Hand-over note, customer visit: space physics laboratory

The laboratory wants to measure trapped particles, cosmic rays, solar plasma and the magnetic field far from Earth. It needs a spin-stabilised research satellite with four solar paddles, delivered on its third stage and spin table. It will order one a year. Each is rehearsed on the ground on an inert motor.

**Payload**
- Five packages, 11 kg together. Each is up to 125 × 140 mm and 108 mm high, on four M4 screws at 73 × 154 mm. One of them, 95 mm high, carries a 64 mm round counter on its middle and is 129 mm high in all.
- Three magnetometer probes, at least 700 mm above the body's roof. The satellite must not disturb them.

**Power and radio**
- 15 W at 14.3 V, with the sun in any direction.
- Telemetry of 2 W at 136 MHz.

**Given interfaces**
- Motor: 457 mm diameter, 1,499 mm long, nozzle exit 392 mm across. The front face has eight M6 threads and a 5 mm dowel hole on a 120 mm circle, and an 80 mm pilot bore. The aft clamp lip is 480 mm across.
- Second stage: sixteen M8 on a 560 mm circle.
- Fairing: 860 mm inside diameter.

**Mass**
- Satellite: 45 kg at most.
- Whole stack with the inert motor: 100 kg at most.

**Flight sequence**
- At least 130 rpm when the third stage leaves its table.
- No more than 35 rpm before the paddles open.
- The satellite leaves the spent stage at 0.6 m/s or more. One failed firing circuit must not keep it there.

**Environment**
- Up to 15 g along the axis while the motor burns, then vacuum and full sun. Nothing may fog the solar cells.

Processes and suppliers are open.

**Design reasoning**

**What the flight asks**

Everything moves once, in a fixed order: spin up, leave the table, slow down, open the paddles, leave the stage. Springs, cartridges, small rockets and the spin itself can do all of it, so no axis needs a motor.

Two loads size the structure. At 15 g the 40.4 kg satellite presses on its stage with 40.4 × 9.81 × 15 = 5.9 kN. At 150 rpm a 3 kg package at 262 mm radius pulls outward with 3 × 15.7² × 0.262 = 194 N.

**A column, a deck and a hood that lifts off**

The packages stand in eight like bays round a 20 mm sandwich deck. Five hold experiments; three hold the battery, the power unit and the encoder. A 150 × 1.5 mm tube takes the load down to the separation ring: 5.9 kN on 700 mm² is 8.5 MPa. Four milled struts hold up the deck's rim.

Load-bearing side walls would save the struts, but the structure would have to be opened to reach a package. Instead the hood is 0.8 and 1 mm sheet and lifts off once the mast is off and the wall screws and jackscrews are out. Its roof is 134 mm above the deck, for the counter of 129 mm.

**Paddles that face any sun**

Cells on one face would go dark with the sun behind them, so both faces carry them: sixteen fields of 0.35 A. The open paddles' normals stand about 60° from the spin axis. With the sun on that axis they give 4 × 0.7 A × cos 60° = 1.4 A. The 15 W asked for need 15 / 14.3 = 1.05 A.

Folding the paddles up would put them among the whips and the boom. Folded down, their spars lie 275 mm from the axis, beside a motor of 228.5 mm radius. A rigid arm fails there: a paddle kept at its 59.5° pitch would reach in 255 × sin 59.5° = 220 mm and strike the case. So each arm has a second pivot at its end, and the paddle folds flat.

**Opening against the spin**

The high pair is the harder one. At 18 rpm a paddle of about 1.5 kg, 733 mm out and 70 mm above its root, pulls back with 1.5 × 1.885² × 0.733 × 0.07 = 0.27 N m. The root spring, of 2.5 mm wire, still gives 0.61 N m at the lock.

The pitch spring gives 0.24 N m at its weakest. The paddle is balanced about its spar, but the spin still turns it back toward flat, with at most 1.5 × 0.511² / 12 × 1.885² / 2 = 0.06 N m. The rest is left for friction and the damper.

Sealed rotary dampers slow both pivots. A polyurethane buffer takes what is left, and a 7 mm bronze pin locks the arm. An estimated rebound of 30 N m puts 30 / 0.02 = 1,500 N on that pin, about 40 MPa in shear; its bending is to be tested. All pivots run dry in bronze bushes, because oil would fog the cells.

One bracket serves both pairs, with two sets of stop and lock holes 45° apart. Until release, a nylon cord at 350 N holds the folded tips on rests on the motor.

**Spinning up and slowing down**

Four 70 N rockets on the table's skirt push at 258 mm for one second: 72 N m on 4.6 kg m² gives 150 rpm. The skirt is a smooth bore with 31 mm round the nozzle. The bearing and all screws and leads inside it lie below the nozzle's exit. A loaded motor takes a second set, of 150 N: 155 N m on about 9.9 kg m² gives the same 150 rpm. On an inert motor that set would give about 320 rpm, so each rocket must be marked with the motor it is for, which isn't in the model yet.

Braking rockets would take off a fixed number of rpm, so an error of 15 rpm at the start would remain at the end. Two 50 g weights on unwinding wires take off a fixed fraction instead: from 150 to about 30 rpm by estimate, and the same 15 rpm error shrinks to 3. Each wire makes two turns round the hood, each turn in its own groove.

**Letting go of the stage**

With a ring of eight explosive bolts, all eight must break. A V-band in two halves over 240 mm lips needs only one of its two bolts, as the halves then swing open about the other. Each bolt has two bridges, one for each of two timers with its own battery and arming plug.

The V grips only 52° either side of each half's middle, so 6.3 mm of travel frees the lips. Carried to the ends of the half it would need 17 mm, and there are 12. With one bolt whole, each half's middle has to move 9 mm. Springs pull each half with 75 N shut and 30 N open.

A central spring then pushes with 232 N, falling to 57 N over 40 mm: 5.8 J. Between 40.4 kg and a 33 kg stage that gives 0.8 m/s.

**Made once a year**

Nothing here repays a mould or a die. Round pieces are turned, and the cone, rim band, table skirt and band guard are spun over simple mandrels. Arms, brackets and cases are milled; sheets are cut by laser, and the whips are bent cold round a former. The deck and paddle cores are routed from phenolic laminate, with cells wide enough for the cutter and a vent for every cell.

Most structure is 6061 or 5052 aluminium. Hinges and band halves are 7075.

Bought parts include the motor, slewing ring, lower clamp, rockets, cartridges, timers, dampers, cells and connectors.

**Leads across moving joints**

Each paddle lead loops past the pitch pivot, runs in the arm's channel and crosses the root on its axis. It ends in a plug under the deck. Three connectors under the roof meet as the hood comes down, and jackscrews draw them home. Where firing lines on the satellite and the table are plugged by hand, they have their own two-key connectors, which no power plug fits.

**Assembly and service**

Table, motor and adapter go together first. The satellite grows from its deck: column, struts, brackets, cone and ring, then the packages from above, the hood, the mast and the paddles. It is lowered onto the adapter's key pin and the band is closed. The turn-on and despin arming plugs go in last. Trim weights go on from outside.

**Check against the brief**

- Payload: met. Five bays take the given footprint, and the balance weight under the roof clears a 108 mm package by 8 mm.
- Probes 700 mm above the roof: met, 784 mm to the lowest tip. The despin pin pullers contain steel, and the hard 301 springs of the hinges are slightly magnetic, so their effect on the readings is to be tested.
- 15 W in any sun: not shown yet, only for new cells without shadow. At the worst angle, with the sun 30° off the axis, the mean over a turn is 4 × 0.7 A × cos 60° × cos 30° = 1.21 A, or 17.3 W at 14.3 V. Fields of 0.3 A would give 1.04 A there, or 14.9 W, and the battery would fill in without being recharged. Whether the 2.3 W over covers the shadows of hood and boom and the cells' radiation damage is still to be worked out.
- 2 W at 136 MHz: to be tested. Before that, the aerial's match and pattern have to be worked out for the bent whips; this holds up the release.
- Motor and second-stage interfaces: met, with eight M6 and a 5 mm dowel on 120 mm, an 80 mm pilot, the 480 mm lip, and sixteen M8 on 560 mm.
- Fairing of 860 mm: met at rest. The folded paddles measure about 780 mm across. Straight whips at 45° would spread to 1,033 mm, and drawing them in would put roughly 400 MPa in their root threads. So each whip leaves its socket at 45° and is then bent 17° toward the axis. The bend itself takes 18 mm outward: 2 × (81.5 + 49 × sin 45° + 18 + 526 × sin 28° + 7) = 776 mm. The whips are turned until they lean in, and set with locking compound. Whether they swing across the 42 mm left on each side, or turn in their threads, is to be tested.
- Satellite 45 kg: met by estimate at 40.4 kg; to be weighed.
- Stack 100 kg: not shown. The estimate of 90.4 kg allows 17 kg for the table, but its base, skirt, bearing and rockets alone come to about 4.6 + 5.5 + 5.7 + 1.2 = 17.0 kg, which leaves nothing for the clamp ring, brackets and screws. The stack must be added up part by part, then weighed.
- 130 rpm: met by calculation, at 150 rpm, with the 70 N rockets on an inert motor and with the 150 N ones on a loaded motor. The 70 N ones would leave a loaded motor at about 150 × 70 / 150 = 70 rpm.
- 35 rpm before opening: to be tested; estimate 30.
- 0.6 m/s: met by calculation, 0.8 m/s.
- One failed firing circuit: met for a failed timer, battery, bridge, bolt or arming plug, as either timer fires both bolts through its own plug and either bolt frees the band. With one plug for both circuits, neither would fire if it weren't seated. The stage has two plugs to pull before it is safe. They sit side by side, and with four screws weigh 2 × 26 + 4 × 1.45 = 58 g, as much as one plug of 55 g with two screws in the same place, so the stage's balance stays as it is.
- 15 g: to be tested. Only the column's stress is worked out here; the deck, struts and hinges must follow before release.
- Vacuum and full sun: not shown. The temperatures of battery, solar cells and dampers are still to be calculated.
- No fogging: to be tested. The pivots are dry and the dampers sealed, but adhesives, paint and silicone grommets can give off vapour. Low-outgassing grades have to be chosen.

The rehearsal stays open. On the ground a high paddle weighs 1.5 × 9.81 × 0.378 = 5.6 N m on its root, far above its spring. The arms must be lifted into their locks by hand, so free opening can't be shown without off-loading. Nor can separation: the satellite's 40.4 × 9.81 = 396 N outweighs the spring's 232 N. A rig to carry both weights isn't in the model yet and has to be added.

design.py (build123d, millimetres) builds the pieces and their assembly, and ends with product, the parts list, where each made piece names the folder of its shop programs. Its other words: bodies: what moves as one, the first standing still; joins: how the copies of a body hold; joints: a tree, each at 0 in the pose drawn; stops: copies that meet at the end of a range; followers: pushed along until they touch; springs: their two ends; cables: drawn only; order: each copy with the way it comes from, and how far; show: about six seconds of the product at work; stands: false if it is held, hung or bolted down; mounted: what a wall, door or bench holds; yearly: how many are made in a year; spec: the ratings, loads, sizes and flows of such a product; drives: what moves each axis. Part 1 of 6:

FILE: design.py
"""Spin-stabilised particle research satellite with four solar paddles, on its third stage and spin table."""
from functools import cache
from math import acos, atan, cos, degrees, hypot, radians, sin, sqrt, tan
from typing import NamedTuple

from build123d import *


# Heights count from the separation plane, azimuths from +x.
SEPARATION_HEIGHT = 1670  # over the floor
QUARTERS = (0, 90, 180, 270)  # paddles, struts and rests
DIAGONALS = (45, 135, 225, 315)  # whips
CORNERS = tuple(range(0, 360, 45))
FACES = tuple(a + 22.5 for a in CORNERS)
PAIR = (0, 180)
GLUE_LINE, TUBE_GLUE_LINE = 0.1, 0.2  # the wider one takes up the tolerance of drawn tube
PIN_PRESS, PIN_PLAY = 0.02, 0.1  # holes for m6 dowels: reamed so much under size where they grip, drilled so much over where they locate
PLATE_EDGE_BREAK, SHEET_EDGE_BREAK, SKIN_EDGE_BREAK = 0.5, 0.3, 0.2  # on cut edges that a hand meets

# Spin table. The bearing, and every screw and lead inside the skirt, lie below the nozzle's exit, which leaves through a smooth bore with 31 mm all round
TABLE_BASE_T, TABLE_BASE_RADII, TABLE_FOOT_BOLT_R = 15, (231, 300), 280
TABLE_BASE_TOP = TABLE_BASE_T - SEPARATION_HEIGHT
SLEW_RADII, SLEW_H, SLEW_STEP = (204, 229, 256), 26, 2
SLEW_INNER_BOLT_R, SLEW_OUTER_BOLT_R = 214, 243
SKIRT_BOLT_AZIMUTHS, CLAMP_RING_R, CLAMP_RING_T = CORNERS + FACES, 222.5, 8
SKIRT_T, SKIRT_R, SKIRT_TOP, SKIRT_LIP_R = 2, 227, -939, 240
SKIRT_BOTTOM = TABLE_BASE_TOP + SLEW_STEP + SLEW_H
ROCKET_Z, ROCKET_R, ROCKET_D, ROCKET_L, ROCKET_BRACKET_H, ROCKET_SCREW_Y = -1568, 258, 38, 140, 30, 16
TABLE_SOCKET_AZIMUTH, ROCKET_LEAD_AZIMUTH, SKIRT_GROMMET_GROOVE = 90, 11, 2.1
LEAD_CLIP_ZS, LEAD_CLIP_SIZE = (-1160, -1330, -1500), (7, 18, 12)
SPIN_LOCK_AZIMUTH, SPIN_LOCK_Z, SPIN_LOCK_GAP, SPIN_LOCK_W = 101.25, -1609, 1.5, 40  # its pin holds 400 N m until the launcher draws it

# Third stage
CASE_R, CASE_WALL, CASE_TOP, MOTOR_L = 228.5, 2, -180, 1499
DOME_R, DOME_CENTRE = 226, -274
BOSS_R, BOSS_TOP, BOSS_BOLT_R = 75, -50, 60
BOSS_PILOT_R, BOSS_PILOT_H, BOSS_DOWEL_AZIMUTH, BOSS_DOWEL_OUT = 40, 3, 22.5, 7
FOIL_T, FOIL_BOTTOM, FOIL_CAP_RADII = 0.4, -473, (77, 212)
FOIL_R = CASE_R + FOIL_T
VBAND_R, VBAND_Z, VBAND_H, VBAND_AZIMUTH, VBAND_BOLT_R, VBAND_GAP, VBAND_LUG = 244, -935, 28, -31, 256, 8, 22
VBAND_LUG_R, VBAND_LUG_H, VBAND_LUG_ARC, VBAND_CARTRIDGE_D, VBAND_CARTRIDGE_L, VBAND_TRAVEL = 270, 44, 28, 22, 20, 100
VBAND_CLIPS = ((133, 24, -26, -10, 2), (141, 25, -26, 15, 3), (148, 26, -5, 11, 1))  # angle along the half, width, bottom, top, stand-off
TRIM_AZIMUTH, TRIM_TOP, TRIM_W, TRIM_H, TRIM_T = -138, -842, 64, 28, 1.5  # the motor's balance strip
REST_AZIMUTH, REST_TOP, REST_H, REST_W, REST_HORN_R, REST_CRADLE_W = 4.5, -335, 30, 80, 271, 52
PAD_T, PAD_W, PAD_H, PAD_TOP = 1.5, 86, 88, -286
GUSSET_T, GUSSET_OUT, GUSSET_H = 4, 18, 45
GUIDE_AZIMUTH, GUIDE_Z, GUIDE_W, GUIDE_H, GUIDE_OUT = 49, -330, 24, 20, 15
CUTTER_AZIMUTH = 120

# Separation joint: a Marman V-band over two lips
LIP_R, LIP_RIM, LIP_FLANK, LIP_ROOT_R = 120, 3, 20, 112
SPIGOT_R, SPIGOT_H, SPIGOT_PLAY = 108, 3, 0.08
ADAPTER_FLOOR, ADAPTER_LEDGE, ADAPTER_BORE_R = -39, -14, 70
SHELF_TOP, SHELF_T, SHELF_R, SHELF_BOLT_R = -25, 5, 185, 92
KEY_R, KEY_AZIMUTH, KEY_D, KEY_L = 100.5, 135, 5, 35  # one pin clocks the satellite, and two like it press its switches
BAND_IN_R, BAND_GROOVE_R, BAND_OUT_R, BAND_H, BAND_GRIP = 116, 121.5, 135, 24, 52
BAND_GAP, BAND_LUG, BAND_BOLT_Y, BAND_TRAVEL = 19, 24, 139, 12
TRUNNION_X, TRUNNION_D, TRUNNION_SEAT = BAND_GAP + BAND_LUG / 2, 16, 5
POST_T, POST_W, POST_TOP, POST_SCREW_AT, POST_SLOT_W, BAND_ROD_D = 10, 56, 10, (151, 22), 32, 8
BAND_SPRING = dict(wire=1.6, outer=14, active_coils=8, free_length=41, fitted_length=21)  # 75 N shut and 30 N open
CATCHER_X, CATCHER_L, CATCHER_W, CATCHER_TOP, CATCHER_PLUG_D = 68, 34, 26, 13, 20
RAIL_END, RAIL_W, BAND_PLAY = -58, 14, 0.5  # the lips alone set the shut band's height: rails and slots stand clear
CATCHER_SCREWS = [(CATCHER_X + 7, BAND_BOLT_Y - 7), (RAIL_END + 12, BAND_BOLT_Y)]
GUARD_T, GUARD_RADII, GUARD_TOP, GUARD_LIP, GUARD_FLAT_R = 2, (134, 163, 190), 32, 9, 158
GUARD_TALL, GUARD_LOW, GUARD_LOW_TOP, GUARD_WINDOW, GUARD_WINDOW_R = (150, 298), 342, 10, (224, 290), 187
GUARD_STUD_AZIMUTH, GUARD_STUD_Z = -24, -7
TIMER_AZIMUTHS, STAGE_BATTERY_AZIMUTHS = (-136, 119), (-32, 28)  # the second of each stands where it balances the stage
TIMER_Z, TIMER_D, CRADLE_X, CRADLE_T, CRADLE_W, CRADLE_BOTTOM = -62, 50, 166, 20, 104, -104
CRADLE_SCREWS = [(CRADLE_X + 7, y) for y in (-24, 24)]
STAGE_BATTERY_SCREWS = [(168, -45), (168, 45)]
FUSING_XS, FUSING_SIZE = (106, 115, 124), (8, 22, 8)  # behind each timer, a resistor for each of its three bridges
ARMING_AZIMUTH, ARMING_YS, ARMING_SCREWS = -83, (-18.5, 18.5), [(173, -11), (173, 11)]  # a plug for each timer, side by side
PUSHER_STROKE, PUSHER_FOOT, PUSHER_GUIDE, PUSHER_BRIM, PUSHER_BORE_R, NOSE_H = 40, -37, 14, 4, 10, 4
SEPARATION_SPRING = dict(wire=4, outer=44, active_coils=8, free_length=116, fitted_length=63)

# Body
RING_TOP, RING_WEB, RING_NECK_R, RING_BORE_R = 38, 6, 100, 95
SWITCH_R, SWITCH_AZIMUTHS, SWITCH_LEAD_R = 80, (45, 225), 64
CONE_T, CONE_TOP, CONE_LIP, CONE_PLAY = 0.8, 219, 10, 0.5
CONE_SCREW_RADII = tuple(range(130, 291, 32))
COLLAR_RADII, COLLAR_SCREW_AZIMUTHS = (106, 136), [a + step for a in QUARTERS for step in (30, 60)]
SEAM_AZIMUTH, SEAM_OFFSET, SEAM_RADII, SEAM_W, SEAM_DEPTH = 270, -5, (138, 299), 1.5, 0.3
RIM_R, RIM_T, RIM_FLANGE_R = 305, 1, 274
DECK_BOTTOM, DECK_SKIN_T, DECK_CORE_T, DECK_BORE = 283, 1, 18, 60
DECK_TOP = DECK_BOTTOM + DECK_CORE_T + 2 * DECK_SKIN_T
HONEYCOMB_PITCH, HONEYCOMB_WEB, HONEYCOMB_CORNER = 56, 2.5, 5.5  # cells wide enough for a router
INSERT_D, EDGE_INSERT_D, EDGE_INSERT_L, VENT_D = 10, 8, 12, 1.5  # every screw bears on metal, and every cell is vented
HOOD_CORNER_R, HOOD_TOP, WALL_T, COVER_T, COVER_FLANGE, BEND_R = 366.7, 438, 0.8, 1, 18, 2
WALL_X = HOOD_CORNER_R * cos(radians(22.5))  # outside of a wall
HOOD_PLAY = 0.8  # the walls clear the deck, and ride up its chamfered inserts
DECK_X, COVER_X = WALL_X - WALL_T - HOOD_PLAY, WALL_X - WALL_T - GLUE_LINE  # edge of the deck, and of the roof
WALL_TOP, WALL_SEAM_GAP, WALL_SCREW_Y, WALL_SCREW_Z = HOOD_TOP - 2, 1.5, 70, 290
COVER_FLANGE_W = 274
HAND_HOLE_D = 130  # under the hub
COLUMN_D, COLUMN_WALL, COLUMN_BOLT_R, COLUMN_PORT_Z, COLUMN_PORT_D = 150, 1.5, 88, 385, 25
FLANGE_R, FLANGE_BORE_R, FLANGE_T, FLANGE_SPIGOT = 97, 70, 8, 16
FLANGE_DOWEL_D, DECK_DOWEL_L, FLANGE_DOWEL_AZIMUTHS = 4, 35, (-11.25, 123.75)  # unevenly spaced, so that each joint goes together one way only
TUBE_PIN_D, TUBE_PIN_L, FLANGE_PIN_AZIMUTH, BOOM_PIN_AZIMUTH = 3, 6, 45, 112.5  # a pin clocks each bonded tube
COLUMN_FOOT = RING_TOP + CONE_T + FLANGE_T
LOWER_COLUMN_L = DECK_BOTTOM - FLANGE_T - COLUMN_FOOT
UPPER_COLUMN_L = HOOD_TOP - COVER_T - 2 * FLANGE_T - DECK_TOP
STRUT_T, STRUT_DEPTH, STRUT_SCREW_R, STRUT_TIE_Z = 10, 22, 286, 250
LAUNCH_SWITCH_AZIMUTH, LAUNCH_SWITCH_D, LAUNCH_SWITCH_H = 45, 22, 34
SPIN_SWITCH_AZIMUTH = 225  # in a like case; it feels 8 g at 150 rpm, and is open under 105 rpm

# Balance in two planes: the left weight hangs under the roof and the right one stands on the deck.
# Trim weights are screwed on from outside, to four seats in the roof, four under the deck and four under the stage's shelf
WEIGHT_R, WEIGHT_D, WEIGHT_HEIGHTS, WEIGHT_AZIMUTHS, ROOF_WEIGHT_R = 322, 42, dict(left=18, right=34), dict(left=194, right=315), 310
TRIM_WEIGHT_D, TRIM_WEIGHT_H, ROOF_SEAT_AT, DECK_SEAT_R, SHELF_SEAT_R, SHELF_SEAT_AZIMUTHS = 30, 3, (315, 60), 348, 170, (0, 90, 180, 252)
ROOF_SEAT_D, ROOF_SEAT_H, ROOF_SEAT_SPIGOT, DECK_STACK = 16, 7, (8, 0.8), 2

# Eight like bays round the rim
BAY = dict(telescope=22.5, power=67.5, magnetometer=112.5, battery=157.5, analyser=202.5, encoder=247.5, ions=292.5, geiger=337.5)
CASE_BAYS = ("power", "encoder", "battery")
BAY_IN, BAY_OUT, BAY_W = 200, 325, 140
BAY_SCREWS, BAY_FOOT_T = [(x, y) for x in (217, 290) for y in (-77, 77)], 6
SHUNT_XS, SHUNT_BODY, SHUNT_SCREW_AT, SHUNT_FOOT_T, SHUNT_TAG_Y = (250, 286), (14, 27, 14), (9.9, 9.15), 2, 25
HOOD_CONNECTOR_X, HOOD_CONNECTOR_SIZE, HOOD_CONNECTOR_NOSE = 228, (20, 56, 30), (12, 44, 8)
HOOD_CONNECTOR_SCREW_YS, JACK_HOLE_D = (-20, 20), 6  # the wide hole lets the jackscrew find its thread
BAY_CASE_H, BAY_CASE_FLOOR, BAY_CASE_WALL, BAY_CASE_FRONT, BAY_CASE_POST, BAY_LID_T = 80, 5, 2, 6, 17, 1.5
SOCKET_Z, SOCKET_YS, PLUG_L = 56, (-30, 0, 30), 35
POWER_SHELL, ORDNANCE_SHELL = (16, (0,)), (12, (60, 180))  # coupling thread and keyways: no plug that carries power enters a firing socket
BOARD_T, CARD_X, CARD_SIZE, CARD_SCREW_PITCH, CARD_SOCKET_X, STANDOFF_H = 1.6, 268, 92, 82, 38, 20
CARD_SLOW_SOCKET_Y, CARD_LAUNCH_SOCKET_Y, CARD_SPIN_SOCKET_Y = -40, -4, -24
HEADER_PITCH = 2.5  # JST XH
CELL_SIZE, CELL_COUNT, FUSE_SIZE = (14, 46, 62), 13, (12, 38, 16)
TRANSMITTER_R, TRANSMITTER_H, TRANSMITTER_FLOOR, TRANSMITTER_LEDGE, TRANSMITTER_BOLT_R = 58, 42, 4, 14, 42
TRANSMITTER_LID_BOLT_R, TRANSMITTER_BOARD_R, TRANSMITTER_LEAD_X = 54, 48, 20
BOARD_BOLT_AZIMUTHS = (45, 135, 225, 315)

# Openings in the hood: y along the wall, z up
PORT_Y, PORT_Z, PORT_D, BEZEL_D, BEZEL_T, BEZEL_BOLT_R = 20, 354, 60, 98, 3, 39
ION_Y, ION_Z, ION_D, ION_COVER, ION_COVER_TILT = -40, 330, 28, (70, 50), -12
GEIGER_Y, GEIGER_ZS, GEIGER_D, GEIGER_COVER, GEIGER_COVER_Z = 40, (320, 346, 372), 16, (52, 106), 339
EDGE_COVER, EDGE_COVER_AT, APERTURE_COVER_T = (50, 8), (-74, 287.5), 0.5
WALL_SCREWS = [(a, y) for a in FACES for y in ((-114, -41, WALL_SCREW_Y) if a == BAY["encoder"] else (-WALL_SCREW_Y, WALL_SCREW_Y))]  # they give way to the edge cover
SIDE_CELLS_AT, TOP_CELLS_AT = (60, 345), (280, -30)  # on the power bay's wall and roof
TURN_ON_AT, DESPIN_ARMING_AT, TURN_ON_PLUG_L = (-105, 340), (105, 340), 16  # on the battery's wall
OMNI_AT, OMNI_D, ASPECT_AT, ASPECT_SIZE = (305, 28), 30, (222, 198), (22, 64)

# Despin gear: each weight of 50 g, with its two turns and 18 g of wire, helps to slow the free stack's 4 kg m2 from 150 to 30 rpm
YOYO_FACES, YOYO_Z, YOYO_WIRE_D, YOYO_WIRE_RISE, YOYO_TURNS = (337.5, 157.5), 410, 0.8, 4, 2
HOLDER_SIZE, HOLDER_WEB, HOLDER_LANE, HOLDER_SCREWS = (19, 44, 34), 3, 10, [(-15, -12), (15, -12)]
YOYO_X, YOYO_SIZE, YOYO_PIN_X, YOYO_PIN_STROKE = 7, (12, 28, 16), 13, 7
PULLER_L, PULLER_NOSE = 34, (HOLDER_SIZE[2] - YOYO_SIZE[2]) / 2
HOOK_T, HOOK_THROAT, HOOK_GAP, HOOK_FINGER, HOOK_LEAN, HOOK_SCREWS = 2, (21, -11.5), 3, 8, 10, [(13, -13), (13, 3)]
TERMINAL_Z, TERMINAL_OUT, TERMINAL_THREAD_L, TERMINAL_FERRULE = -2, 8, 65, (4.5, 12)  # its nut takes up 8 mm either way
TAKE_UP_SPRING = dict(wire=1, outer=6.8, active_coils=7, free_length=19, fitted_length=15)  # it keeps 25 N on the wire
WIRE_GUIDE_OUT, WIRE_GUIDE_R, WIRE_GUIDE_W, WIRE_GUIDE_H = 4, 30, 28, 14
WIRE_GROOVE_W, WIRE_GROOVE_DEPTH, WIRE_PITCH = 1.1, 2.5, YOYO_WIRE_RISE / len(YOYO_FACES)  # a groove for each turn
DESPIN_LEAD_AT = (322, -16)
GROMMET_D, GROMMET_T, GROMMET_LIP, COLUMN_GROMMET_GROOVE = 8, 1.75, 1, 2.8

# Boom and whips
HUB_R, HUB_RIM, HUB_WALL, HUB_COLLAR_R, HUB_TOP, HUB_CEILING = 100, 3, 10, 39, 508, 484
HUB_SEAT_Z, PHASING_R, PHASING_BOLT_R, PHASING_FEED_X, PHASING_WHIP_R = 446, 43, 38, 14, 26
HOIST_R = 70  # four M6 threads for hoist rings
BOOM_D, BOOM_WALL, BOOM_FOOT, BOOM_TOP = 68, 1, 488, 1302
BOX_W, BOX_H, BOX_WALL, BOX_BASE_T, BOX_SLEEVE, BOX_SCREW_XY, BOX_TURN = 82, 86, 1.5, 4, 18, 37, 22.5
BOOM_L, BOX_CEILING = BOOM_TOP - BOX_H - BOOM_FOOT, BOX_H - BOX_BASE_T - 2.5
PROBE_BLOCK, PROBE_D, PROBE_L, BOX_LEAD_AT = 40, 12, 44, (12, -26)
WHIP_D, WHIP_L, WHIP_LEAN, WHIP_ROOT_R, WHIP_BALL_D = 6, 610, 45, 81.5, 14
WHIP_FOOT_L, WHIP_BEND, WHIP_BEND_R = 20, 17, 100  # bent toward the axis above its socket, to clear the fairing
WHIP_ROOT_Z = HOOD_TOP + HUB_RIM + HUB_R - WHIP_ROOT_R
INSULATOR_D, INSULATOR_SEAT, INSULATOR_TOP, WHIP_SOCKET_TOP, WHIP_THREAD_L, WHIP_PITCH = 25, -1.5, 16, 36, 7, 0.75
FEED_HOLE_D, FEED_SEAT, FEED_WASHER_D, FEED_WASHER_T, FEED_STUD_D, FEED_STUD_END = 14, -6.8, 19, 2.5, 8, -20.5
WHIP_START = WHIP_SOCKET_TOP - WHIP_THREAD_L
WHIP_BALL_FOOT = WHIP_L - WHIP_BALL_D + 1.5
WHIP_ROD_L = WHIP_BALL_FOOT + WHIP_THREAD_L - WHIP_START

# Paddle hinges: x along the open spar, y along the root axis
HINGE_R, HINGE_Y, HINGE_Z = 355, -7, 246
SLOPES = (-22.5, 22.5, -22.5, 22.5)  # of the open spars, a low and a high pair
PITCH_RANGES = (59.5, 54.5, 59.5, 54.5)  # on their yawed spars both pairs then face 60 degrees from Z
FOLDED_SLOPE, SPAR_YAW = -90, 6.5
BRACKET_W, BRACKET_GAP, BRACKET_BLOCK, CHEEK_R, BRACKET_SEAT = 70, 56.2, 22, 31, 6
BRACKET_SCREWS = [(316, HINGE_Y - 18), (316, HINGE_Y + 18)]
ARM_Y, ARM_W, ARM_WEB, ARM_REACH, ARM_DROP, ARM_HUB_R, SECTOR_R = -15, 24, 3, 210, 80, 13, 26
ARM_FACE, ARM_BOSS_L = 27.1, 22  # back from the paddle's root edge
SPAR_ROOT_Y = ARM_Y + (ARM_FACE + ARM_BOSS_L / 2) * tan(radians(SPAR_YAW))
LUG_AT, LUG_L = (146, -100.5), 62
SHAFT_D, SHAFT_PLAY, BUSH_D, BUSH_L, BUSH_FLANGE, BUSH_PRESS = 12, 0.08, 15, 26, 1, 0.05
CHEEK_BUSH_L, SHAFT_FLAT, SHAFT_FLAT_L, SHAFT_SCREW_ANGLE, SHAFT_SCREW_L = 7.5, 5, 8, -60, 16  # a set screw on a flat makes the shaft turn with the arm
# With the root damper a paddle arrives with 0.2 J, and its rebound loads the lock with 30 N m
ROOT_DAMPER_D, ROOT_DAMPER_L, ROOT_DAMPER_EAR_T, ROOT_DAMPER_SCREW_R, ROOT_DAMPER_ANGLE, ROOT_TONGUE = 26, 18, 2, 19, 135, (4, 4)
SLEEVE_D, SLEEVE_L = 20, 29.8  # it leaves the arm end play when the sun has warmed it
ROOT_STOP_D, ROOT_STOP_R, STOP_ANGLE, BUFFER_D, BUFFER_BORE, BUFFER_L = 8, 24, 45, 20, 7.7, 48  # the buffer takes what the damper leaves
PITCH_STOP_D, PITCH_STOP_R, SPRING_PIN_D, SPRING_PIN_R, SPRING_PIN_ANGLE, SPRING_PIN_OUT = 5, 22, 4, 20, 65, 6
PITCH_STOP_HEAD, PITCH_STOP_CLEAR, PITCH_STOP_PRESS, PITCH_SPRING_PIN_L = (11, 1.2), 1, 0.024, 16  # both legs of the pitch spring stay on their pins, however it floats
COIL_LEG = 22
ROOT_COIL = dict(wire=2.5, r=12.25, pitch=2.8, turns=10, foot=1.6, preload=72, stop_d=ROOT_STOP_D, stop_r=ROOT_STOP_R)  # 0.61 N m at the lock, over twice what the spin asks
PITCH_COIL = dict(wire=2, r=11, pitch=2.3, turns=7, foot=2.6, preload=45, stop_d=PITCH_STOP_D, stop_r=PITCH_STOP_R)
DAMPER_D, DAMPER_L, DAMPER_FACE, DAMPER_TONGUE = 12, 14, 61, (3, 4)  # it keeps the paddle nearly flat until the arm has swung clear of the stage
LOCK_R, LOCK_ANGLE, LOCK_PIN_D, LOCK_STROKE, LOCK_L, LOCK_THREAD_L, LOCK_FLATS = 20, -90, 7, 5, 22, 6.5, 11
LOCK_GUIDE, LOCK_SLOT_W, LOCK_SLOT_DEPTH, LOCK_LEAD, LOCK_OVERRUN = 10, 7.3, 6, 1.5, 9  # the pin drops before the arm meets the buffer, and lets it run on into it
LOCK_SPRING = dict(wire=0.6, outer=6, active_coils=8, free_length=20, fitted_length=16)
FITTING_FLANGE_R, FITTING_FLANGE_T, FITTING_NECK, FITTING_NECK_R = 27, 4, 22, 9
FITTING_SPIGOT_D, FITTING_SPIGOT_L, CROSS_PIN_D, CROSS_PIN_X = 11, 28, 4, 20
HINGE_SOCKET_AT, HINGE_PLUG_L = (322, 38), 26
TIE_XS, ARM_CHANNEL_AT, ARM_CHANNEL_SLOPE, ARM_CHANNEL_DEPTH = (88, 112), (88, -35.2), 38.7, 29.5  # lacing round the arm, and the middle of its straight run

# Paddles: x along the spar, y along the span
PADDLE_L, PADDLE_SPAN, SPAR_W, SPAR_H, TIP_D, TIP_L = 333, 511, 14, 28, 25, 62
TIP_FLAT, TIP_FLAT_L, TIP_PIN_D, TIP_PIN_R, TIP_PIN_L = 9.5, 32, 3, 9, 10  # the flat lies on the rest and keeps the folded paddle from pitching
CORE_ROOT_T, CORE_EDGE_T, PADDLE_SKIN_T = 25, 3, 0.3
CORE_SPAN = (PADDLE_SPAN - SPAR_W) / 2
CORE_WEDGE = degrees(atan((CORE_ROOT_T - CORE_EDGE_T) / 2 / CORE_SPAN))
CORE_CELLS, CORE_WEB, CORE_RAILS, CORE_CORNER = (6, 4), 2, (4, 4, 6), 5.5
CORE_VENT = (3, 1.5)  # a groove under the skin lets the air out of each row of cells at both ends
DOWEL_XS = (48, PADDLE_L - 48)
STRINGS, STRING_W, STRING_GAP, SHINGLES, SHINGLE_L = 16, 19.4, 1.1, 24, 10
TERMINAL_Y = 42

UP, DOWN = (0, 0, 1), (0, 0, -1)
FROM_BASE = (Align.CENTER, Align.CENTER, Align.MIN)
COARSE_PITCH = {3: 0.5, 4: 0.7, 5: 0.8, 6: 1, 8: 1.25, 10: 1.5, 12: 1.75}
WASHER_T, SMALL_WASHER_T, WIDE_WASHER_T = 1.6, 0.5, 1.6  # ISO 7089 M8 and M3, DIN 7349 M4


# ---------------------------------------------------------------- sketches and holes

class Bore(NamedTuple):
    """A hole from its mouth inward. kind: drill, ream, tap, flat (flat-bottomed) or spot (a 90 degree dimple)."""
    at: tuple
    along: tuple
    d: float
    depth: float
    kind: str = "drill"
    blind: bool = False
    pitch: float = 0
    lead: float = 0  # chamfer at the mouth

    @property
    def core_depth(self):
        return self.depth + (3 * self.pitch if self.blind else 0)


def reamed(at, along, d, depth, blind=False, lead=0.3):
    return Bore(at, along, d, depth, "ream", blind, lead=lead)


def pressed(at, along, d, depth, blind=False, lead=0.3):
    """A hole that grips a dowel of diameter d."""
    return reamed(at, along, d - PIN_PRESS, depth, blind, lead)


def located(at, along, d, depth, blind=False, lead=0.3):
    """A hole that slips over a dowel of diameter d."""
    return Bore(at, along, d + PIN_PLAY, depth, blind=blind, lead=lead)


def tapped(at, along, d, depth, blind=True, pitch=None):
    return Bore(at, along, d, depth, "tap", blind, pitch or COARSE_PITCH[d])


def polar(r, azimuth, *z):
    return (r * cos(radians(azimuth)), r * sin(radians(azimuth)), *z)


def turn(point, azimuth):
    """The point turned about Z."""
    c, s = polar(1, azimuth)
    return (point[0] * c - point[1] * s, point[0] * s + point[1] * c, *point[2:])


def upright(r, angle, y):
    """A point in an XZ plane, at an angle up from +x."""
    x, z = polar(r, angle)
    return (x, y, z)


def outline(points, plane=Plane.XY):
    """A closed sketch through (u, v) corners; (u, v, radius) is rounded."""
    with BuildSketch(plane) as sketch:
        corners = [p[:2] for p in points]
        area = sum(a[0] * b[1] - b[0] * a[1] for a, b in zip(corners, corners[1:] + corners[:1]))
        Polygon(*(corners if area > 0 else corners[::-1]), align=None)
        for point in points:
            if len(point) == 3:
                fillet(sketch.vertices().sort_by_distance((*point[:2], 0))[0], point[2])
    return sketch.sketch


def half_section(points):
    """The (r, z) profile of a round piece, to be revolved about Z."""
    return outline(points, Plane.XZ)


def beside(line, gap):
    """The open line moved to its right by gap."""
    ways = [Vector(b[0] - a[0], b[1] - a[1]).normalized() for a, b in zip(line, line[1:])]
    moved = []
    for point, before, after in zip(line, ways[:1] + ways, ways + ways[-1:]):
        mitre = (before + after) * (gap / (1 + before.dot(after)))
        moved.append((point[0] + mitre.Y, point[1] - mitre.X))
    return moved


def sheet_section(line, thickness, radius):
    """Corners of a sheet that lies to the right of the line, with an inside radius at each bend."""
    other = beside(line, thickness)
    near, far = [line[0]], [other[0]]
    for a, b, c, twin in zip(line, line[1:], line[2:], other[1:]):
        left = (b[0] - a[0]) * (c[1] - b[1]) > (b[1] - a[1]) * (c[0] - b[0])
        near.append((*b, radius if left else radius + thickness))
        far.append((*twin, radius + thickness if left else radius))
    return near + [line[-1], other[-1]] + far[::-1]


def sector(r, start, end):
    """Corners of a wedge that covers a circle of radius r between two azimuths."""
    return [(0, 0), *(polar(1.5 * r, start + (end - start) * k / 4) for k in range(5))]


def cut_holes(bores):
    """Cuts the holes in the part that is being built."""
    cutters = []
    for bore in bores:
        r, core = bore.d / 2, (bore.d - bore.pitch) / 2
        if bore.kind == "spot":
            profile = [(0, 0), (r, 0), (0, r)]
        else:
            mouth = [(r + bore.lead, -0.3), (r + bore.lead, 0), (r, bore.lead)] if bore.lead else [(r, -0.3)]
            end = bore.depth + (0 if bore.blind else 0.3)
            below = [(core, end), (core, bore.core_depth), (0, bore.core_depth)] if bore.blind and bore.pitch else [(0, end)]
            profile = [(0, -0.3), *mouth, (r, end), *below]
        cutters.append(Plane(bore.at, z_dir=bore.along).location * round_cutter(tuple(profile)))
    add(cutters, mode=Mode.SUBTRACT)


@cache
def round_cutter(profile):
    return Solid.revolve(Face(Wire.make_polygon([(r, 0, z) for r, z in profile])), 360, Axis.Z)


def tapping(bores):
    """The threads among the holes, as the product lists them."""
    return [{"male": False, "d": b.d, "pitch": b.pitch, "from": b.at, "to": tuple(Vector(b.at) + Vector(b.along) * b.depth)} for b in bores if b.kind == "tap"]


def thread(d, start, end, male=True, pitch=None):
    """A thread along Z."""
    return {"male": male, "d": d, "pitch": pitch or COARSE_PITCH[d], "from": (0, 0, start), "to": (0, 0, end)}


def lip_height(r):
    """Thickness of a separation lip."""
    return LIP_RIM + (LIP_R - r) * tan(radians(LIP_FLANK))


# ---------------------------------------------------------------- spin table

SPIN_LOCK_SCREWS = [(290, side * (SPIN_LOCK_W / 2 - 7)) for side in (-1, 1)]
TABLE_BASE_HOLES = [
    *[tapped(polar(SLEW_OUTER_BOLT_R, a, TABLE_BASE_T), DOWN, 6, TABLE_BASE_T, False) for a in SKIRT_BOLT_AZIMUTHS],
    *[tapped(turn((*p, TABLE_BASE_T), SPIN_LOCK_AZIMUTH), DOWN, 6, TABLE_BASE_T, False) for p in SPIN_LOCK_SCREWS],
    *[Bore(polar(TABLE_FOOT_BOLT_R, a, TABLE_BASE_T), DOWN, 9, TABLE_BASE_T, lead=PLATE_EDGE_BREAK) for a in SKIRT_BOLT_AZIMUTHS],  # M8 to the second stage
]


@cache
def make_table_base():
    bore, outside = TABLE_BASE_RADII
    with BuildPart() as base:
        with BuildSketch():
            Circle(outside)
            Circle(bore, mode=Mode.SUBTRACT)
        extrude(amount=TABLE_BASE_T)
        chamfer(base.edges().filter_by(GeomType.CIRCLE), PLATE_EDGE_BREAK)
        cut_holes(TABLE_BASE_HOLES)
    return base.part


SKIRT_LINE = [(SLEW_RADII[0], SKIRT_BOTTOM + SKIRT_T), (SKIRT_R, SKIRT_BOTTOM + SKIRT_T), (SKIRT_R, SKIRT_TOP),
              (SKIRT_LIP_R, SKIRT_TOP + (SKIRT_LIP_R - SKIRT_R) * tan(radians(LIP_FLANK)))]
ROCKET_SCREW_SPREAD = degrees(atan(ROCKET_SCREW_Y / SKIRT_R))
ROCKET_SCREW_AZIMUTHS = [a + side * ROCKET_SCREW_SPREAD for a in DIAGONALS for side in (-1, 1)]
SKIRT_HOLES = [
    *[Bore(polar(SLEW_INNER_BOLT_R, a, SKIRT_BOTTOM), UP, 6.6, SKIRT_T) for a in SKIRT_BOLT_AZIMUTHS],
    *[Bore(polar(SKIRT_R + SKIRT_T, a, ROCKET_Z), polar(-1, a, 0), 5.5, SKIRT_T) for a in ROCKET_SCREW_AZIMUTHS],
    tapped(polar(SKIRT_R + SKIRT_T, TABLE_SOCKET_AZIMUTH, ROCKET_Z), polar(-1, TABLE_SOCKET_AZIMUTH, 0), 16, SKIRT_T, False, 0.75),
    *[Bore(polar(SKIRT_R + SKIRT_T, a + ROCKET_LEAD_AZIMUTH, ROCKET_Z), polar(-1, a + ROCKET_LEAD_AZIMUTH, 0), GROMMET_D, SKIRT_T) for a in DIAGONALS],
    Bore(polar(SKIRT_R + SKIRT_T, SPIN_LOCK_AZIMUTH, SPIN_LOCK_Z), polar(-1, SPIN_LOCK_AZIMUTH, 0), 4.5, SKIRT_T),
]


@cache
def make_table_skirt():
    with BuildPart() as skirt:
        revolve(half_section(sheet_section(SKIRT_LINE, SKIRT_T, 2 * SKIRT_T)), Axis.Z)
        cut_holes(SKIRT_HOLES)
    return skirt.part


CLAMP_RING_HOLES = [Bore(polar(SLEW_INNER_BOLT_R, a, 0), UP, 6.6, CLAMP_RING_T) for a in SKIRT_BOLT_AZIMUTHS]


@cache
def make_clamp_ring():
    """It holds the skirt's flange down as far as its bend."""
    return tube(2 * CLAMP_RING_R, CLAMP_RING_R - SLEW_RADII[0], CLAMP_RING_T, CLAMP_RING_HOLES)


SLEW_INNER_HOLES = [tapped(polar(SLEW_INNER_BOLT_R, a, SLEW_STEP + SLEW_H), DOWN, 6, 14) for a in SKIRT_BOLT_AZIMUTHS]
SLEW_OUTER_HOLES = [Bore(polar(SLEW_OUTER_BOLT_R, a, SLEW_H), DOWN, 6.6, SLEW_H) for a in SKIRT_BOLT_AZIMUTHS]


@cache
def make_slewing_ring(inner):
    bore, race, outside = SLEW_RADII
    with BuildPart() as ring:
        with BuildSketch(Plane.XY.offset(SLEW_STEP if inner else 0)):
            Circle(race - 0.05 if inner else outside)
            Circle(bore if inner else race, mode=Mode.SUBTRACT)
        extrude(amount=SLEW_H)
        cut_holes(SLEW_INNER_HOLES if inner else SLEW_OUTER_HOLES)
    return ring.part


ROCKET_LUG_T = 12
ROCKET_BRACKET_HOLES = [
    *[tapped(polar(SKIRT_R + SKIRT_T, a, 0), polar(1, a, 0), 5, 10, False) for a in (-ROCKET_SCREW_SPREAD, ROCKET_SCREW_SPREAD)],
    tapped((ROCKET_R, -ROCKET_LUG_T / 2, 0), (0, 1, 0), 12, ROCKET_LUG_T, False),
]


@cache
def make_rocket_bracket():
    foot, lug, half = SKIRT_R + SKIRT_T + 8, ROCKET_LUG_T / 2, ROCKET_SCREW_Y + 9
    with BuildPart() as bracket:
        extrude(outline([(SKIRT_R - 2, -half), (foot, -half, 2), (foot, -lug, 5.5), (ROCKET_R + 14, -lug, 2), (ROCKET_R + 14, lug, 2),
                         (foot, lug, 5.5), (foot, half, 2), (SKIRT_R - 2, half)]), ROCKET_BRACKET_H / 2, both=True)
        Cylinder(SKIRT_R + SKIRT_T, ROCKET_BRACKET_H, mode=Mode.SUBTRACT)
        cut_holes(ROCKET_BRACKET_HOLES)
    return bracket.part


@cache
def make_spin_rocket():
    r = ROCKET_D / 2
    with BuildPart() as rocket:
        revolve(half_section([(0, -ROCKET_LUG_T), (6, -ROCKET_LUG_T), (6, 0), (10, 0), (10, 6), (r, 12, 3), (r, ROCKET_L - 35, 4), (7, ROCKET_L - 24),
                              (14, ROCKET_L), (12.5, ROCKET_L), (4, ROCKET_L - 24), (0, ROCKET_L - 24)]), Axis.Z)
    return rocket.part


SPIN_LOCK_NOSE, SPIN_LOCK_TOP = SKIRT_R + SKIRT_T + SPIN_LOCK_GAP, SPIN_LOCK_Z - 9
SPIN_LOCK_HEEL, SPIN_LOCK_UNDER = SLEW_RADII[2] + 3, TABLE_BASE_TOP + SLEW_H + 1
SPIN_LOCK_HOLES = [
    tapped((SPIN_LOCK_NOSE + PULLER_NOSE, 0, SPIN_LOCK_Z), (-1, 0, 0), 8, PULLER_NOSE, False, 1),
    tapped((272, SPIN_LOCK_W / 2, TABLE_BASE_TOP + 20), (0, -1, 0), 16, SPIN_LOCK_W, False, 0.75),
    *[Bore((*p, SPIN_LOCK_TOP), DOWN, 6.6, SPIN_LOCK_TOP - TABLE_BASE_TOP) for p in SPIN_LOCK_SCREWS],
]


@cache
def make_spin_lock_bracket():
    """It reaches over the bearing, under the rockets' path, and holds a pin puller whose pin stands in a hole of the skirt."""
    heel, back, under, top, seat_x = SPIN_LOCK_HEEL, TABLE_BASE_RADII[1] - 1, SPIN_LOCK_UNDER, SPIN_LOCK_Z + 9, SPIN_LOCK_NOSE + PULLER_NOSE
    with BuildPart() as bracket:
        extrude(outline([(heel, TABLE_BASE_TOP), (back, TABLE_BASE_TOP), (back, SPIN_LOCK_TOP), (seat_x, SPIN_LOCK_TOP), (seat_x, top), (SPIN_LOCK_NOSE, top),
                         (SPIN_LOCK_NOSE, under), (heel, under)], Plane.XZ), SPIN_LOCK_W / 2, both=True)
        cut_holes(SPIN_LOCK_HOLES)
    return bracket.part


LEAD_CLIP_R = SKIRT_R + SKIRT_T + 3


@cache
def make_lead_clip():
    with BuildPart() as clip:
        with Locations((LEAD_CLIP_R, 0, 0)):
            Box(*LEAD_CLIP_SIZE)
            Cylinder(1.2, LEAD_CLIP_SIZE[2], mode=Mode.SUBTRACT)
        Cylinder(SKIRT_R + SKIRT_T, LEAD_CLIP_SIZE[2], mode=Mode.SUBTRACT)
    return clip.part


# ---------------------------------------------------------------- third stage

MOTOR_HOLES = [tapped(polar(BOSS_BOLT_R, a, BOSS_TOP), DOWN, 6, 12) for a in CORNERS]
AFT_LIP_RIM, AFT_DOME_CENTRE = SKIRT_LINE[-1][1] + 2, SKIRT_TOP + 40
NOZZLE_THROAT = AFT_DOME_CENTRE - DOME_R - 25


@cache
def make_motor():
    """Inert filament-wound case with its forward boss, skirts and nozzle."""
    inside, aft, throat, exit_z = CASE_R - CASE_WALL, AFT_DOME_CENTRE, NOZZLE_THROAT, BOSS_TOP - MOTOR_L
    flank = tan(radians(LIP_FLANK))
    with BuildPart() as motor:
        for r, mode in ((DOME_R, Mode.ADD), (DOME_R - CASE_WALL, Mode.SUBTRACT)):
            with BuildSketch(Plane.XZ):
                with Locations((0, (DOME_CENTRE + aft) / 2)):
                    SlotCenterToCenter(DOME_CENTRE - aft, 2 * r, rotation=90)
                split(bisect_by=Plane.YZ)
            revolve(axis=Axis.Z, mode=mode)
        # Outer wrap: forward skirt, barrel, and the lip that sits in the table's flare
        revolve(half_section([(inside, CASE_TOP), (CASE_R, CASE_TOP), (CASE_R, AFT_LIP_RIM + (SKIRT_LIP_R - CASE_R) * flank), (SKIRT_LIP_R, AFT_LIP_RIM), SKIRT_LINE[-1],
                              (DOME_R - 1, SKIRT_TOP - (SKIRT_R - DOME_R + 1) * flank), (DOME_R - 1, DOME_CENTRE), (inside, DOME_CENTRE)]), Axis.Z)
        revolve(half_section([(0, BOSS_TOP), (BOSS_R, BOSS_TOP), (BOSS_R, BOSS_TOP - 20), (0, BOSS_TOP - 20)]), Axis.Z)
        with Locations((0, 0, throat)):
            Cylinder(70, 50, align=FROM_BASE, mode=Mode.SUBTRACT)
        revolve(half_section([(60, throat + 45), (85, throat + 45), (85, throat + 25), (52, throat), (196, exit_z), (192, exit_z), (38, throat)]), Axis.Z)
        with Locations((0, 0, BOSS_TOP)):
            Cylinder(BOSS_R, 10, align=FROM_BASE, mode=Mode.SUBTRACT)
        cut_holes([*MOTOR_HOLES, Bore((0, 0, BOSS_TOP), DOWN, 2 * BOSS_PILOT_R, BOSS_PILOT_H + 1, blind=True, lead=0.5),
                   located(polar(BOSS_BOLT_R, BOSS_DOWEL_AZIMUTH, BOSS_TOP), DOWN, KEY_D, BOSS_DOWEL_OUT + 1, True)])
    return motor.part


VBAND_HOLES = [Bore((-VBAND_BOLT_R, VBAND_GAP, VBAND_Z), (0, 1, 0), 8.5, VBAND_LUG), tapped((VBAND_BOLT_R, VBAND_GAP, VBAND_Z), (0, 1, 0), 8, VBAND_LUG, False)]


@cache
def make_v_band():
    """Half of a Marman clamp: strap, V-retainer, rivets, clips, and two tapered lugs, one for the head of a bolt and one for the thread of the other."""
    flank, grip = tan(radians(LIP_FLANK)), SKIRT_R + 7
    low_r, low_z = beside(SKIRT_LINE, SKIRT_T)[-1]
    root, seat_y = SKIRT_LIP_R + 1.5, VBAND_GAP + VBAND_LUG
    top, bottom = VBAND_Z + VBAND_H / 2, VBAND_Z - VBAND_H / 2
    tail = polar(VBAND_R, VBAND_LUG_ARC)
    with BuildPart() as lug:
        taper = [(VBAND_GAP, VBAND_LUG_H / 2), (2 * seat_y, VBAND_LUG_H / 2), (tail[1], VBAND_H / 2 - 1)]
        extrude(outline([(y, VBAND_Z + z) for y, z in taper] + [(y, VBAND_Z - z) for y, z in taper[::-1]], Plane.YZ), VBAND_LUG_R)
        extrude(outline([(tail[0], 0), (VBAND_LUG_R, 0), (VBAND_LUG_R, seat_y), (tail[0] + 1, tail[1]), (tail[0], tail[1])], Plane.XY.offset(VBAND_Z)), VBAND_LUG_H, both=True, mode=Mode.INTERSECT)
        cut_holes([Bore((VBAND_BOLT_R, seat_y, VBAND_Z), (0, 1, 0), VBAND_CARTRIDGE_D + 10, tail[1])])
        with Locations((0, 0, VBAND_Z)):
            Cylinder(VBAND_R - 0.5, 2 * VBAND_LUG_H, mode=Mode.SUBTRACT)
    with BuildPart() as band:
        revolve(half_section([(VBAND_R, bottom), (VBAND_R, top), (grip, top), (grip, AFT_LIP_RIM + (SKIRT_LIP_R - grip) * flank), (root, AFT_LIP_RIM - 1.5 * flank),
                              (root, low_z + (root - low_r) * flank), (grip, low_z - (low_r - grip) * flank), (grip, bottom)]), Axis.Z, 180)
        split(bisect_by=Plane.XZ.offset(-VBAND_GAP), keep=Keep.BOTTOM)
        add([lug.part, lug.part.mirror(Plane.YZ)])
        cut_holes(VBAND_HOLES)
        with Locations(*[Plane(polar(VBAND_R - 0.5, a, VBAND_Z), z_dir=polar(1, a, 0)) for a in FACES[:4]]):
            Cone(5, 3, 3, align=FROM_BASE)
        for angle, width, low, high, out in VBAND_CLIPS:
            with Locations(Rot(0, 0, angle) * Pos(VBAND_R - 1, 0, VBAND_Z + low)):
                Box(out + 1, width, high - low, align=(Align.MIN, Align.CENTER, Align.MIN))
    return band.part


@cache
def make_v_band_bolt(head):
    """Along Z from the notch at which it breaks."""
    grip, r = VBAND_GAP + VBAND_LUG, VBAND_CARTRIDGE_D / 2
    with BuildPart() as bolt:
        if head:
            revolve(half_section([(0, 0), (3, 0), (4, 1), (4, grip), (r, grip), (r, grip + VBAND_CARTRIDGE_L, 2), (0, grip + VBAND_CARTRIDGE_L)]), Axis.Z)
            cut_flats(19, grip + VBAND_CARTRIDGE_L - 8, 8)
        else:
            revolve(half_section([(0, -grip), (4, -grip), (4, -1), (3, 0), (0, 0)]), Axis.Z)
    return bolt.part


TRIM_ARC = degrees(TRIM_W / CASE_R)


@cache
def make_trim_strip():
    with BuildPart() as strip:
        revolve(half_section([(CASE_R, 0), (CASE_R + TRIM_T, 0), (CASE_R + TRIM_T, TRIM_H), (CASE_R, TRIM_H)]), Axis.Z, TRIM_ARC)
    return strip.part


FOIL_SEAM_GAP = 0.1  # degrees

@cache
def make_foil_sleeve():
    with BuildPart() as sleeve:
        revolve(half_section([(CASE_R, FOIL_BOTTOM), (FOIL_R, FOIL_BOTTOM), (FOIL_R, CASE_TOP), (CASE_R, CASE_TOP)]), Axis.Z, 360 - FOIL_SEAM_GAP)
        fillet(sleeve.faces().sort_by(SortBy.AREA)[-1].edges(), SKIN_EDGE_BREAK)
    return sleeve.part


FOIL_CAP_ANGLES = [degrees(acos(r / DOME_R)) for r in FOIL_CAP_RADII]


@cache
def make_foil_cap():
    with BuildPart() as cap:
        with BuildSketch(Plane.XZ):
            with Locations((0, DOME_CENTRE)):
                Circle(DOME_R + FOIL_T)
                Circle(DOME_R, mode=Mode.SUBTRACT)
                add(outline(sector(DOME_R, *FOIL_CAP_ANGLES)), mode=Mode.INTERSECT)
        revolve(axis=Axis.Z)
    return cap.part


PAD_ARC = degrees(PAD_W / FOIL_R)


@cache
def make_rest_pad():
    with BuildPart() as pad:
        revolve(half_section([(FOIL_R, 0), (FOIL_R + PAD_T, 0), (FOIL_R + PAD_T, PAD_H), (FOIL_R, PAD_H)]), Axis.Z, PAD_ARC)
    return pad.part


# The cradle's floor meets the flat on the tip of the folded spar
REST_TIP_Y = HINGE_Y + SPAR_ROOT_Y + (HINGE_Z - ARM_REACH - REST_TOP) * tan(radians(SPAR_YAW))
REST_FLOOR_R = turn((HINGE_R - ARM_DROP, REST_TIP_Y), -REST_AZIMUTH)[0] - TIP_FLAT


@cache
def make_rest_block():
    half, cradle = REST_W / 2, REST_CRADLE_W / 2
    with BuildPart() as block:
        extrude(outline([(CASE_R - 5, -half), (REST_HORN_R, -half, 4), (REST_HORN_R, -cradle - 5, 2), (REST_FLOOR_R, -cradle, 6),
                         (REST_FLOOR_R, cradle, 6), (REST_HORN_R, cradle + 5, 2), (REST_HORN_R, half, 4), (CASE_R - 5, half)]), REST_H)
        Cylinder(FOIL_R + PAD_T, REST_H, align=FROM_BASE, mode=Mode.SUBTRACT)
        with BuildSketch():
            with Locations((CASE_R + 19, 0)):
                RectangleRounded(20, REST_W - 14, 6)
        extrude(amount=REST_H, mode=Mode.SUBTRACT)
    return block.part


@cache
def make_rest_gusset():
    with BuildPart() as gusset:
        extrude(outline([(0, 0), (GUSSET_OUT, 0), (3, GUSSET_H), (0, GUSSET_H)]), GUSSET_T)
    return gusset.part


CORD_R = FOIL_R + 8
GUIDE_HOLES = [Bore((CORD_R, side * GUIDE_W / 2, 0), (0, -side, 0), 5, GUIDE_W / 2, lead=1) for side in (-1, 1)]  # bell-mouthed for the cord


@cache
def make_cord_guide():
    with BuildPart() as guide:
        extrude(outline([(CASE_R - 2, -GUIDE_W / 2), (FOIL_R + GUIDE_OUT, -GUIDE_W / 2, 3), (FOIL_R + GUIDE_OUT, GUIDE_W / 2, 3), (CASE_R - 2, GUIDE_W / 2)]), GUIDE_H / 2, both=True)
        Cylinder(FOIL_R, GUIDE_H, mode=Mode.SUBTRACT)
        cut_holes(GUIDE_HOLES)
    return guide.part


@cache
def make_cord_cutter():
    with BuildPart() as cutter:
        with Locations((FOIL_R + 6, 0, 5)):
            Box(18, 20, 30)
        with Locations((CORD_R, 0, 20)):
            Cylinder(6, 36, align=FROM_BASE)
        Cylinder(FOIL_R, 120, mode=Mode.SUBTRACT)
        cut_holes([Bore((CORD_R, -10, 0), (0, 1, 0), 5, 20)])
    return cutter.part


# ---------------------------------------------------------------- adapter and separation gear

PILOT_R, PILOT_END = BOSS_PILOT_R - 0.04, BOSS_TOP - BOSS_PILOT_H
ADAPTER_PROFILE = [
    (0, PILOT_END), (PILOT_R - 0.8, PILOT_END), (PILOT_R, PILOT_END + 0.8), (PILOT_R, BOSS_TOP),
    (BOSS_R, BOSS_TOP), (BOSS_R, SHELF_TOP), (LIP_ROOT_R, SHELF_TOP), (LIP_ROOT_R, -lip_height(LIP_ROOT_R)), (LIP_R, -LIP_RIM), (LIP_R, 0),
    (SPIGOT_R - SPIGOT_PLAY, 0), (SPIGOT_R - SPIGOT_PLAY, SPIGOT_H - 0.8), (SPIGOT_R - SPIGOT_PLAY - 0.8, SPIGOT_H), (SPIGOT_R - 4, SPIGOT_H),
    (SPIGOT_R - 4, ADAPTER_LEDGE), (ADAPTER_BORE_R, ADAPTER_LEDGE), (ADAPTER_BORE_R, ADAPTER_FLOOR), (0, ADAPTER_FLOOR)]
SHELF_BOLT_AZIMUTHS = QUARTERS
ADAPTER_HOLES = [
    *[Bore(polar(BOSS_BOLT_R, a, BOSS_TOP), UP, 6.6, ADAPTER_FLOOR - BOSS_TOP) for a in CORNERS],
    *[tapped(polar(SHELF_BOLT_R, a, SHELF_TOP), UP, 5, ADAPTER_LEDGE - SHELF_TOP, False) for a in SHELF_BOLT_AZIMUTHS],
    tapped((0, 0, PILOT_END), UP, 8, ADAPTER_FLOOR - PILOT_END, False),
]
KEY_PLACES = [polar(KEY_R, KEY_AZIMUTH), *[polar(SWITCH_R, a) for a in SWITCH_AZIMUTHS]]
KEY_TOP = SHELF_TOP + KEY_L
ADAPTER_PIN_HOLES = [
    *[pressed((*p, SHELF_TOP), UP, KEY_D, ADAPTER_LEDGE - SHELF_TOP) for p in KEY_PLACES],
    pressed(polar(BOSS_BOLT_R, BOSS_DOWEL_AZIMUTH, BOSS_TOP), UP, KEY_D, ADAPTER_FLOOR - BOSS_TOP),
]


@cache
def make_adapter():
    with BuildPart() as adapter:
        revolve(half_section(ADAPTER_PROFILE), Axis.Z)
        cut_holes(ADAPTER_HOLES + ADAPTER_PIN_HOLES)
    return adapter.part


# The pusher slides on the shank and on the head of its bolt, which keeps it when the satellite has gone; its nose pushes on the axis
PUSHER_TOP = RING_TOP - RING_WEB
PUSHER_MOUTH, PUSHER_HEAD_Z = PUSHER_TOP - NOSE_H, PUSHER_FOOT + PUSHER_GUIDE + PUSHER_STROKE
PUSHER_PROFILE = [(6.5, PUSHER_FOOT), (15, PUSHER_FOOT), (16, PUSHER_FOOT + 1), (16, PUSHER_MOUTH - PUSHER_BRIM), (26, PUSHER_MOUTH - PUSHER_BRIM), (26, PUSHER_MOUTH),
                  (PUSHER_BORE_R + 0.4, PUSHER_MOUTH), (PUSHER_BORE_R, PUSHER_MOUTH - 0.4), (PUSHER_BORE_R, PUSHER_FOOT + PUSHER_GUIDE), (6, PUSHER_FOOT + PUSHER_GUIDE), (6, PUSHER_FOOT + 0.5)]
PUSHER_VENTS = [Bore(polar(16, a, PUSHER_FOOT + PUSHER_GUIDE + 3), polar(-1, a, 0), 4, 16 - PUSHER_BORE_R + 0.5) for a in PAIR]
PUSHER_HEAD_R, NOSE_SPIGOT_R, NOSE_VENT_D = PUSHER_BORE_R - 0.04, PUSHER_BORE_R + 0.03, 2.5
PUSHER_BOLT_PROFILE = [(0, BOSS_TOP + 0.5), (3.3, BOSS_TOP + 0.5), (4, BOSS_TOP + 1.2), (4, ADAPTER_FLOOR - 2), (3.1, ADAPTER_FLOOR - 2), (3.1, ADAPTER_FLOOR), (5.47, ADAPTER_FLOOR),
                       (5.97, ADAPTER_FLOOR + 0.5), (5.97, PUSHER_HEAD_Z), (PUSHER_HEAD_R - 0.4, PUSHER_HEAD_Z), (PUSHER_HEAD_R, PUSHER_HEAD_Z + 0.4), (PUSHER_HEAD_R, PUSHER_HEAD_Z + 5), (0, PUSHER_HEAD_Z + 5)]
NOSE_PROFILE = [(NOSE_VENT_D / 2, PUSHER_MOUTH - 5), (NOSE_SPIGOT_R - 0.5, PUSHER_MOUTH - 5), (NOSE_SPIGOT_R, PUSHER_MOUTH - 4.5), (NOSE_SPIGOT_R, PUSHER_MOUTH), (13, PUSHER_MOUTH),
                (13, PUSHER_MOUTH + 1.5), (3, PUSHER_TOP), (NOSE_VENT_D / 2, PUSHER_TOP)]
SLOT_W, SLOT_DEPTH = 2, 2.5  # for a screwdriver


@cache
def make_pusher():
    with BuildPart() as pusher:
        revolve(half_section(PUSHER_PROFILE), Axis.Z)
        cut_holes(PUSHER_VENTS)
    return pusher.part


@cache
def make_pusher_nose():
    with BuildPart() as nose:
        revolve(half_section(NOSE_PROFILE), Axis.Z)
    return nose.part


@cache
def make_pusher_bolt():
    with BuildPart() as bolt:
        revolve(half_section(PUSHER_BOLT_PROFILE), Axis.Z)
        with Locations((0, 0, PUSHER_BOLT_PROFILE[-1][1])):
            Box(22, SLOT_W, 2 * SLOT_DEPTH, mode=Mode.SUBTRACT)
    return bolt.part


def coil_spring(wire, outer, fitted_length, **_):
    with BuildPart() as spring:
        with BuildSketch():
            Circle(outer / 2)
            Circle(outer / 2 - wire, mode=Mode.SUBTRACT)
        extrude(amount=fitted_length)
    return spring.part


@cache
def make_separation_spring():
    return coil_spring(**SEPARATION_SPRING)


@cache
def make_band_spring():
    return coil_spring(**BAND_SPRING)


@cache
def make_lock_spring():
    return coil_spring(**LOCK_SPRING)


BAND_BLANK_R = 157
BAND_PROFILE = [(BAND_IN_R, -BAND_H / 2), (BAND_BLANK_R, -BAND_H / 2), (BAND_BLANK_R, BAND_H / 2), (BAND_IN_R, BAND_H / 2), (BAND_IN_R, lip_height(BAND_IN_R)),
                (BAND_GROOVE_R, lip_height(BAND_GROOVE_R)), (BAND_GROOVE_R, -lip_height(BAND_GROOVE_R)), (BAND_IN_R, -lip_height(BAND_IN_R))]
TRUNNION_SEATS = [reamed((TRUNNION_X, side * BAND_BOLT_Y, BAND_H / 2), DOWN, TRUNNION_D, BAND_H, lead=0.5) for side in (-1, 1)]
BAND_HOLES = [
    *[Bore((BAND_GAP + BAND_LUG, side * BAND_BOLT_Y, 0), (-1, 0, 0), 13, BAND_LUG) for side in (-1, 1)],  # room for the bolt to swing
    tapped((BAND_OUT_R, 0, 0), (-1, 0, 0), 5, 8.5),
]


@cache
def make_band_half():
    """The V grips only about the middle, so that 6.3 mm of travel frees the lips. Each bolt is drawn to 3 kN between two trunnions, which keep it
    straight; if only one breaks, the halves swing open about the other."""
    with BuildPart() as band:
        revolve(half_section(BAND_PROFILE), Axis.Z)
        with BuildSketch() as plan:
            Circle(BAND_OUT_R)
            with Locations((TRUNNION_X, 0)):
                RectangleRounded(BAND_LUG, 2 * BAND_BOLT_Y + BAND_LUG, 5)
            Circle(BAND_GROOVE_R + 0.2, mode=Mode.SUBTRACT)
            with BuildSketch(mode=Mode.ADD):
                Circle(BAND_GROOVE_R + 1)
                add(outline(sector(BAND_OUT_R, -BAND_GRIP, BAND_GRIP)), mode=Mode.INTERSECT)
            split(bisect_by=Plane.YZ.offset(BAND_GAP))
            radius = lambda v: hypot(v.X, v.Y)
            fillet([v for v in plan.vertices() if min(abs(radius(v) - r) for r in (BAND_OUT_R, BAND_GROOVE_R + 0.2)) < 0.01 and v.X > BAND_GAP + 1 and abs(v.Y) > 1], 4.5)
        extrude(amount=BAND_H, both=True, mode=Mode.INTERSECT)
        cut_holes(TRUNNION_SEATS)
        cut_holes(BAND_HOLES)
    return band.part


TRUNNION_R = TRUNNION_D / 2 - 0.04
TRUNNION_PROFILE = [(0, -BAND_H / 2), (TRUNNION_R - 0.5, -BAND_H / 2), (TRUNNION_R, 0.5 - BAND_H / 2), (TRUNNION_R, BAND_H / 2 - 0.5), (TRUNNION_R - 0.5, BAND_H / 2), (0, BAND_H / 2)]
HEAD_TRUNNION_HOLES = [Bore((TRUNNION_R, 0, 0), (-1, 0, 0), 12, TRUNNION_R - TRUNNION_SEAT, "flat", True), Bore((TRUNNION_SEAT, 0, 0), (-1, 0, 0), 8.5, TRUNNION_R + TRUNNION_SEAT)]
STUD_TRUNNION_HOLES = [tapped((-TRUNNION_R, 0, 0), (1, 0, 0), 8, 2 * TRUNNION_R, False)]


def trunnion(holes):
    with BuildPart() as pin:
        revolve(half_section(TRUNNION_PROFILE), Axis.Z)
        cut_holes(holes)
    return pin.part


@cache
def make_head_trunnion():
    return trunnion(HEAD_TRUNNION_HOLES)


@cache
def make_stud_trunnion():
    return trunnion(STUD_TRUNNION_HOLES)


POST_BACK = BAND_OUT_R + BAND_TRAVEL + POST_T
BAND_SPRING_X = POST_BACK + WASHER_T
BAND_ROD_L, BAND_ROD_R, BAND_ROD_HEAD = BAND_SPRING_X + BAND_SPRING["fitted_length"] - BAND_OUT_R, BAND_ROD_D / 2 - 0.04, 4
BAND_ROD_PROFILE = [(0, -7.5), (2, -7.5), (2.5, -7), (2.5, -1.3), (1.9, -1.3), (1.9, 0), (BAND_ROD_R, 0), (BAND_ROD_R, BAND_ROD_L), (7, BAND_ROD_L), (7, BAND_ROD_L + BAND_ROD_HEAD),
                    (0, BAND_ROD_L + BAND_ROD_HEAD)]
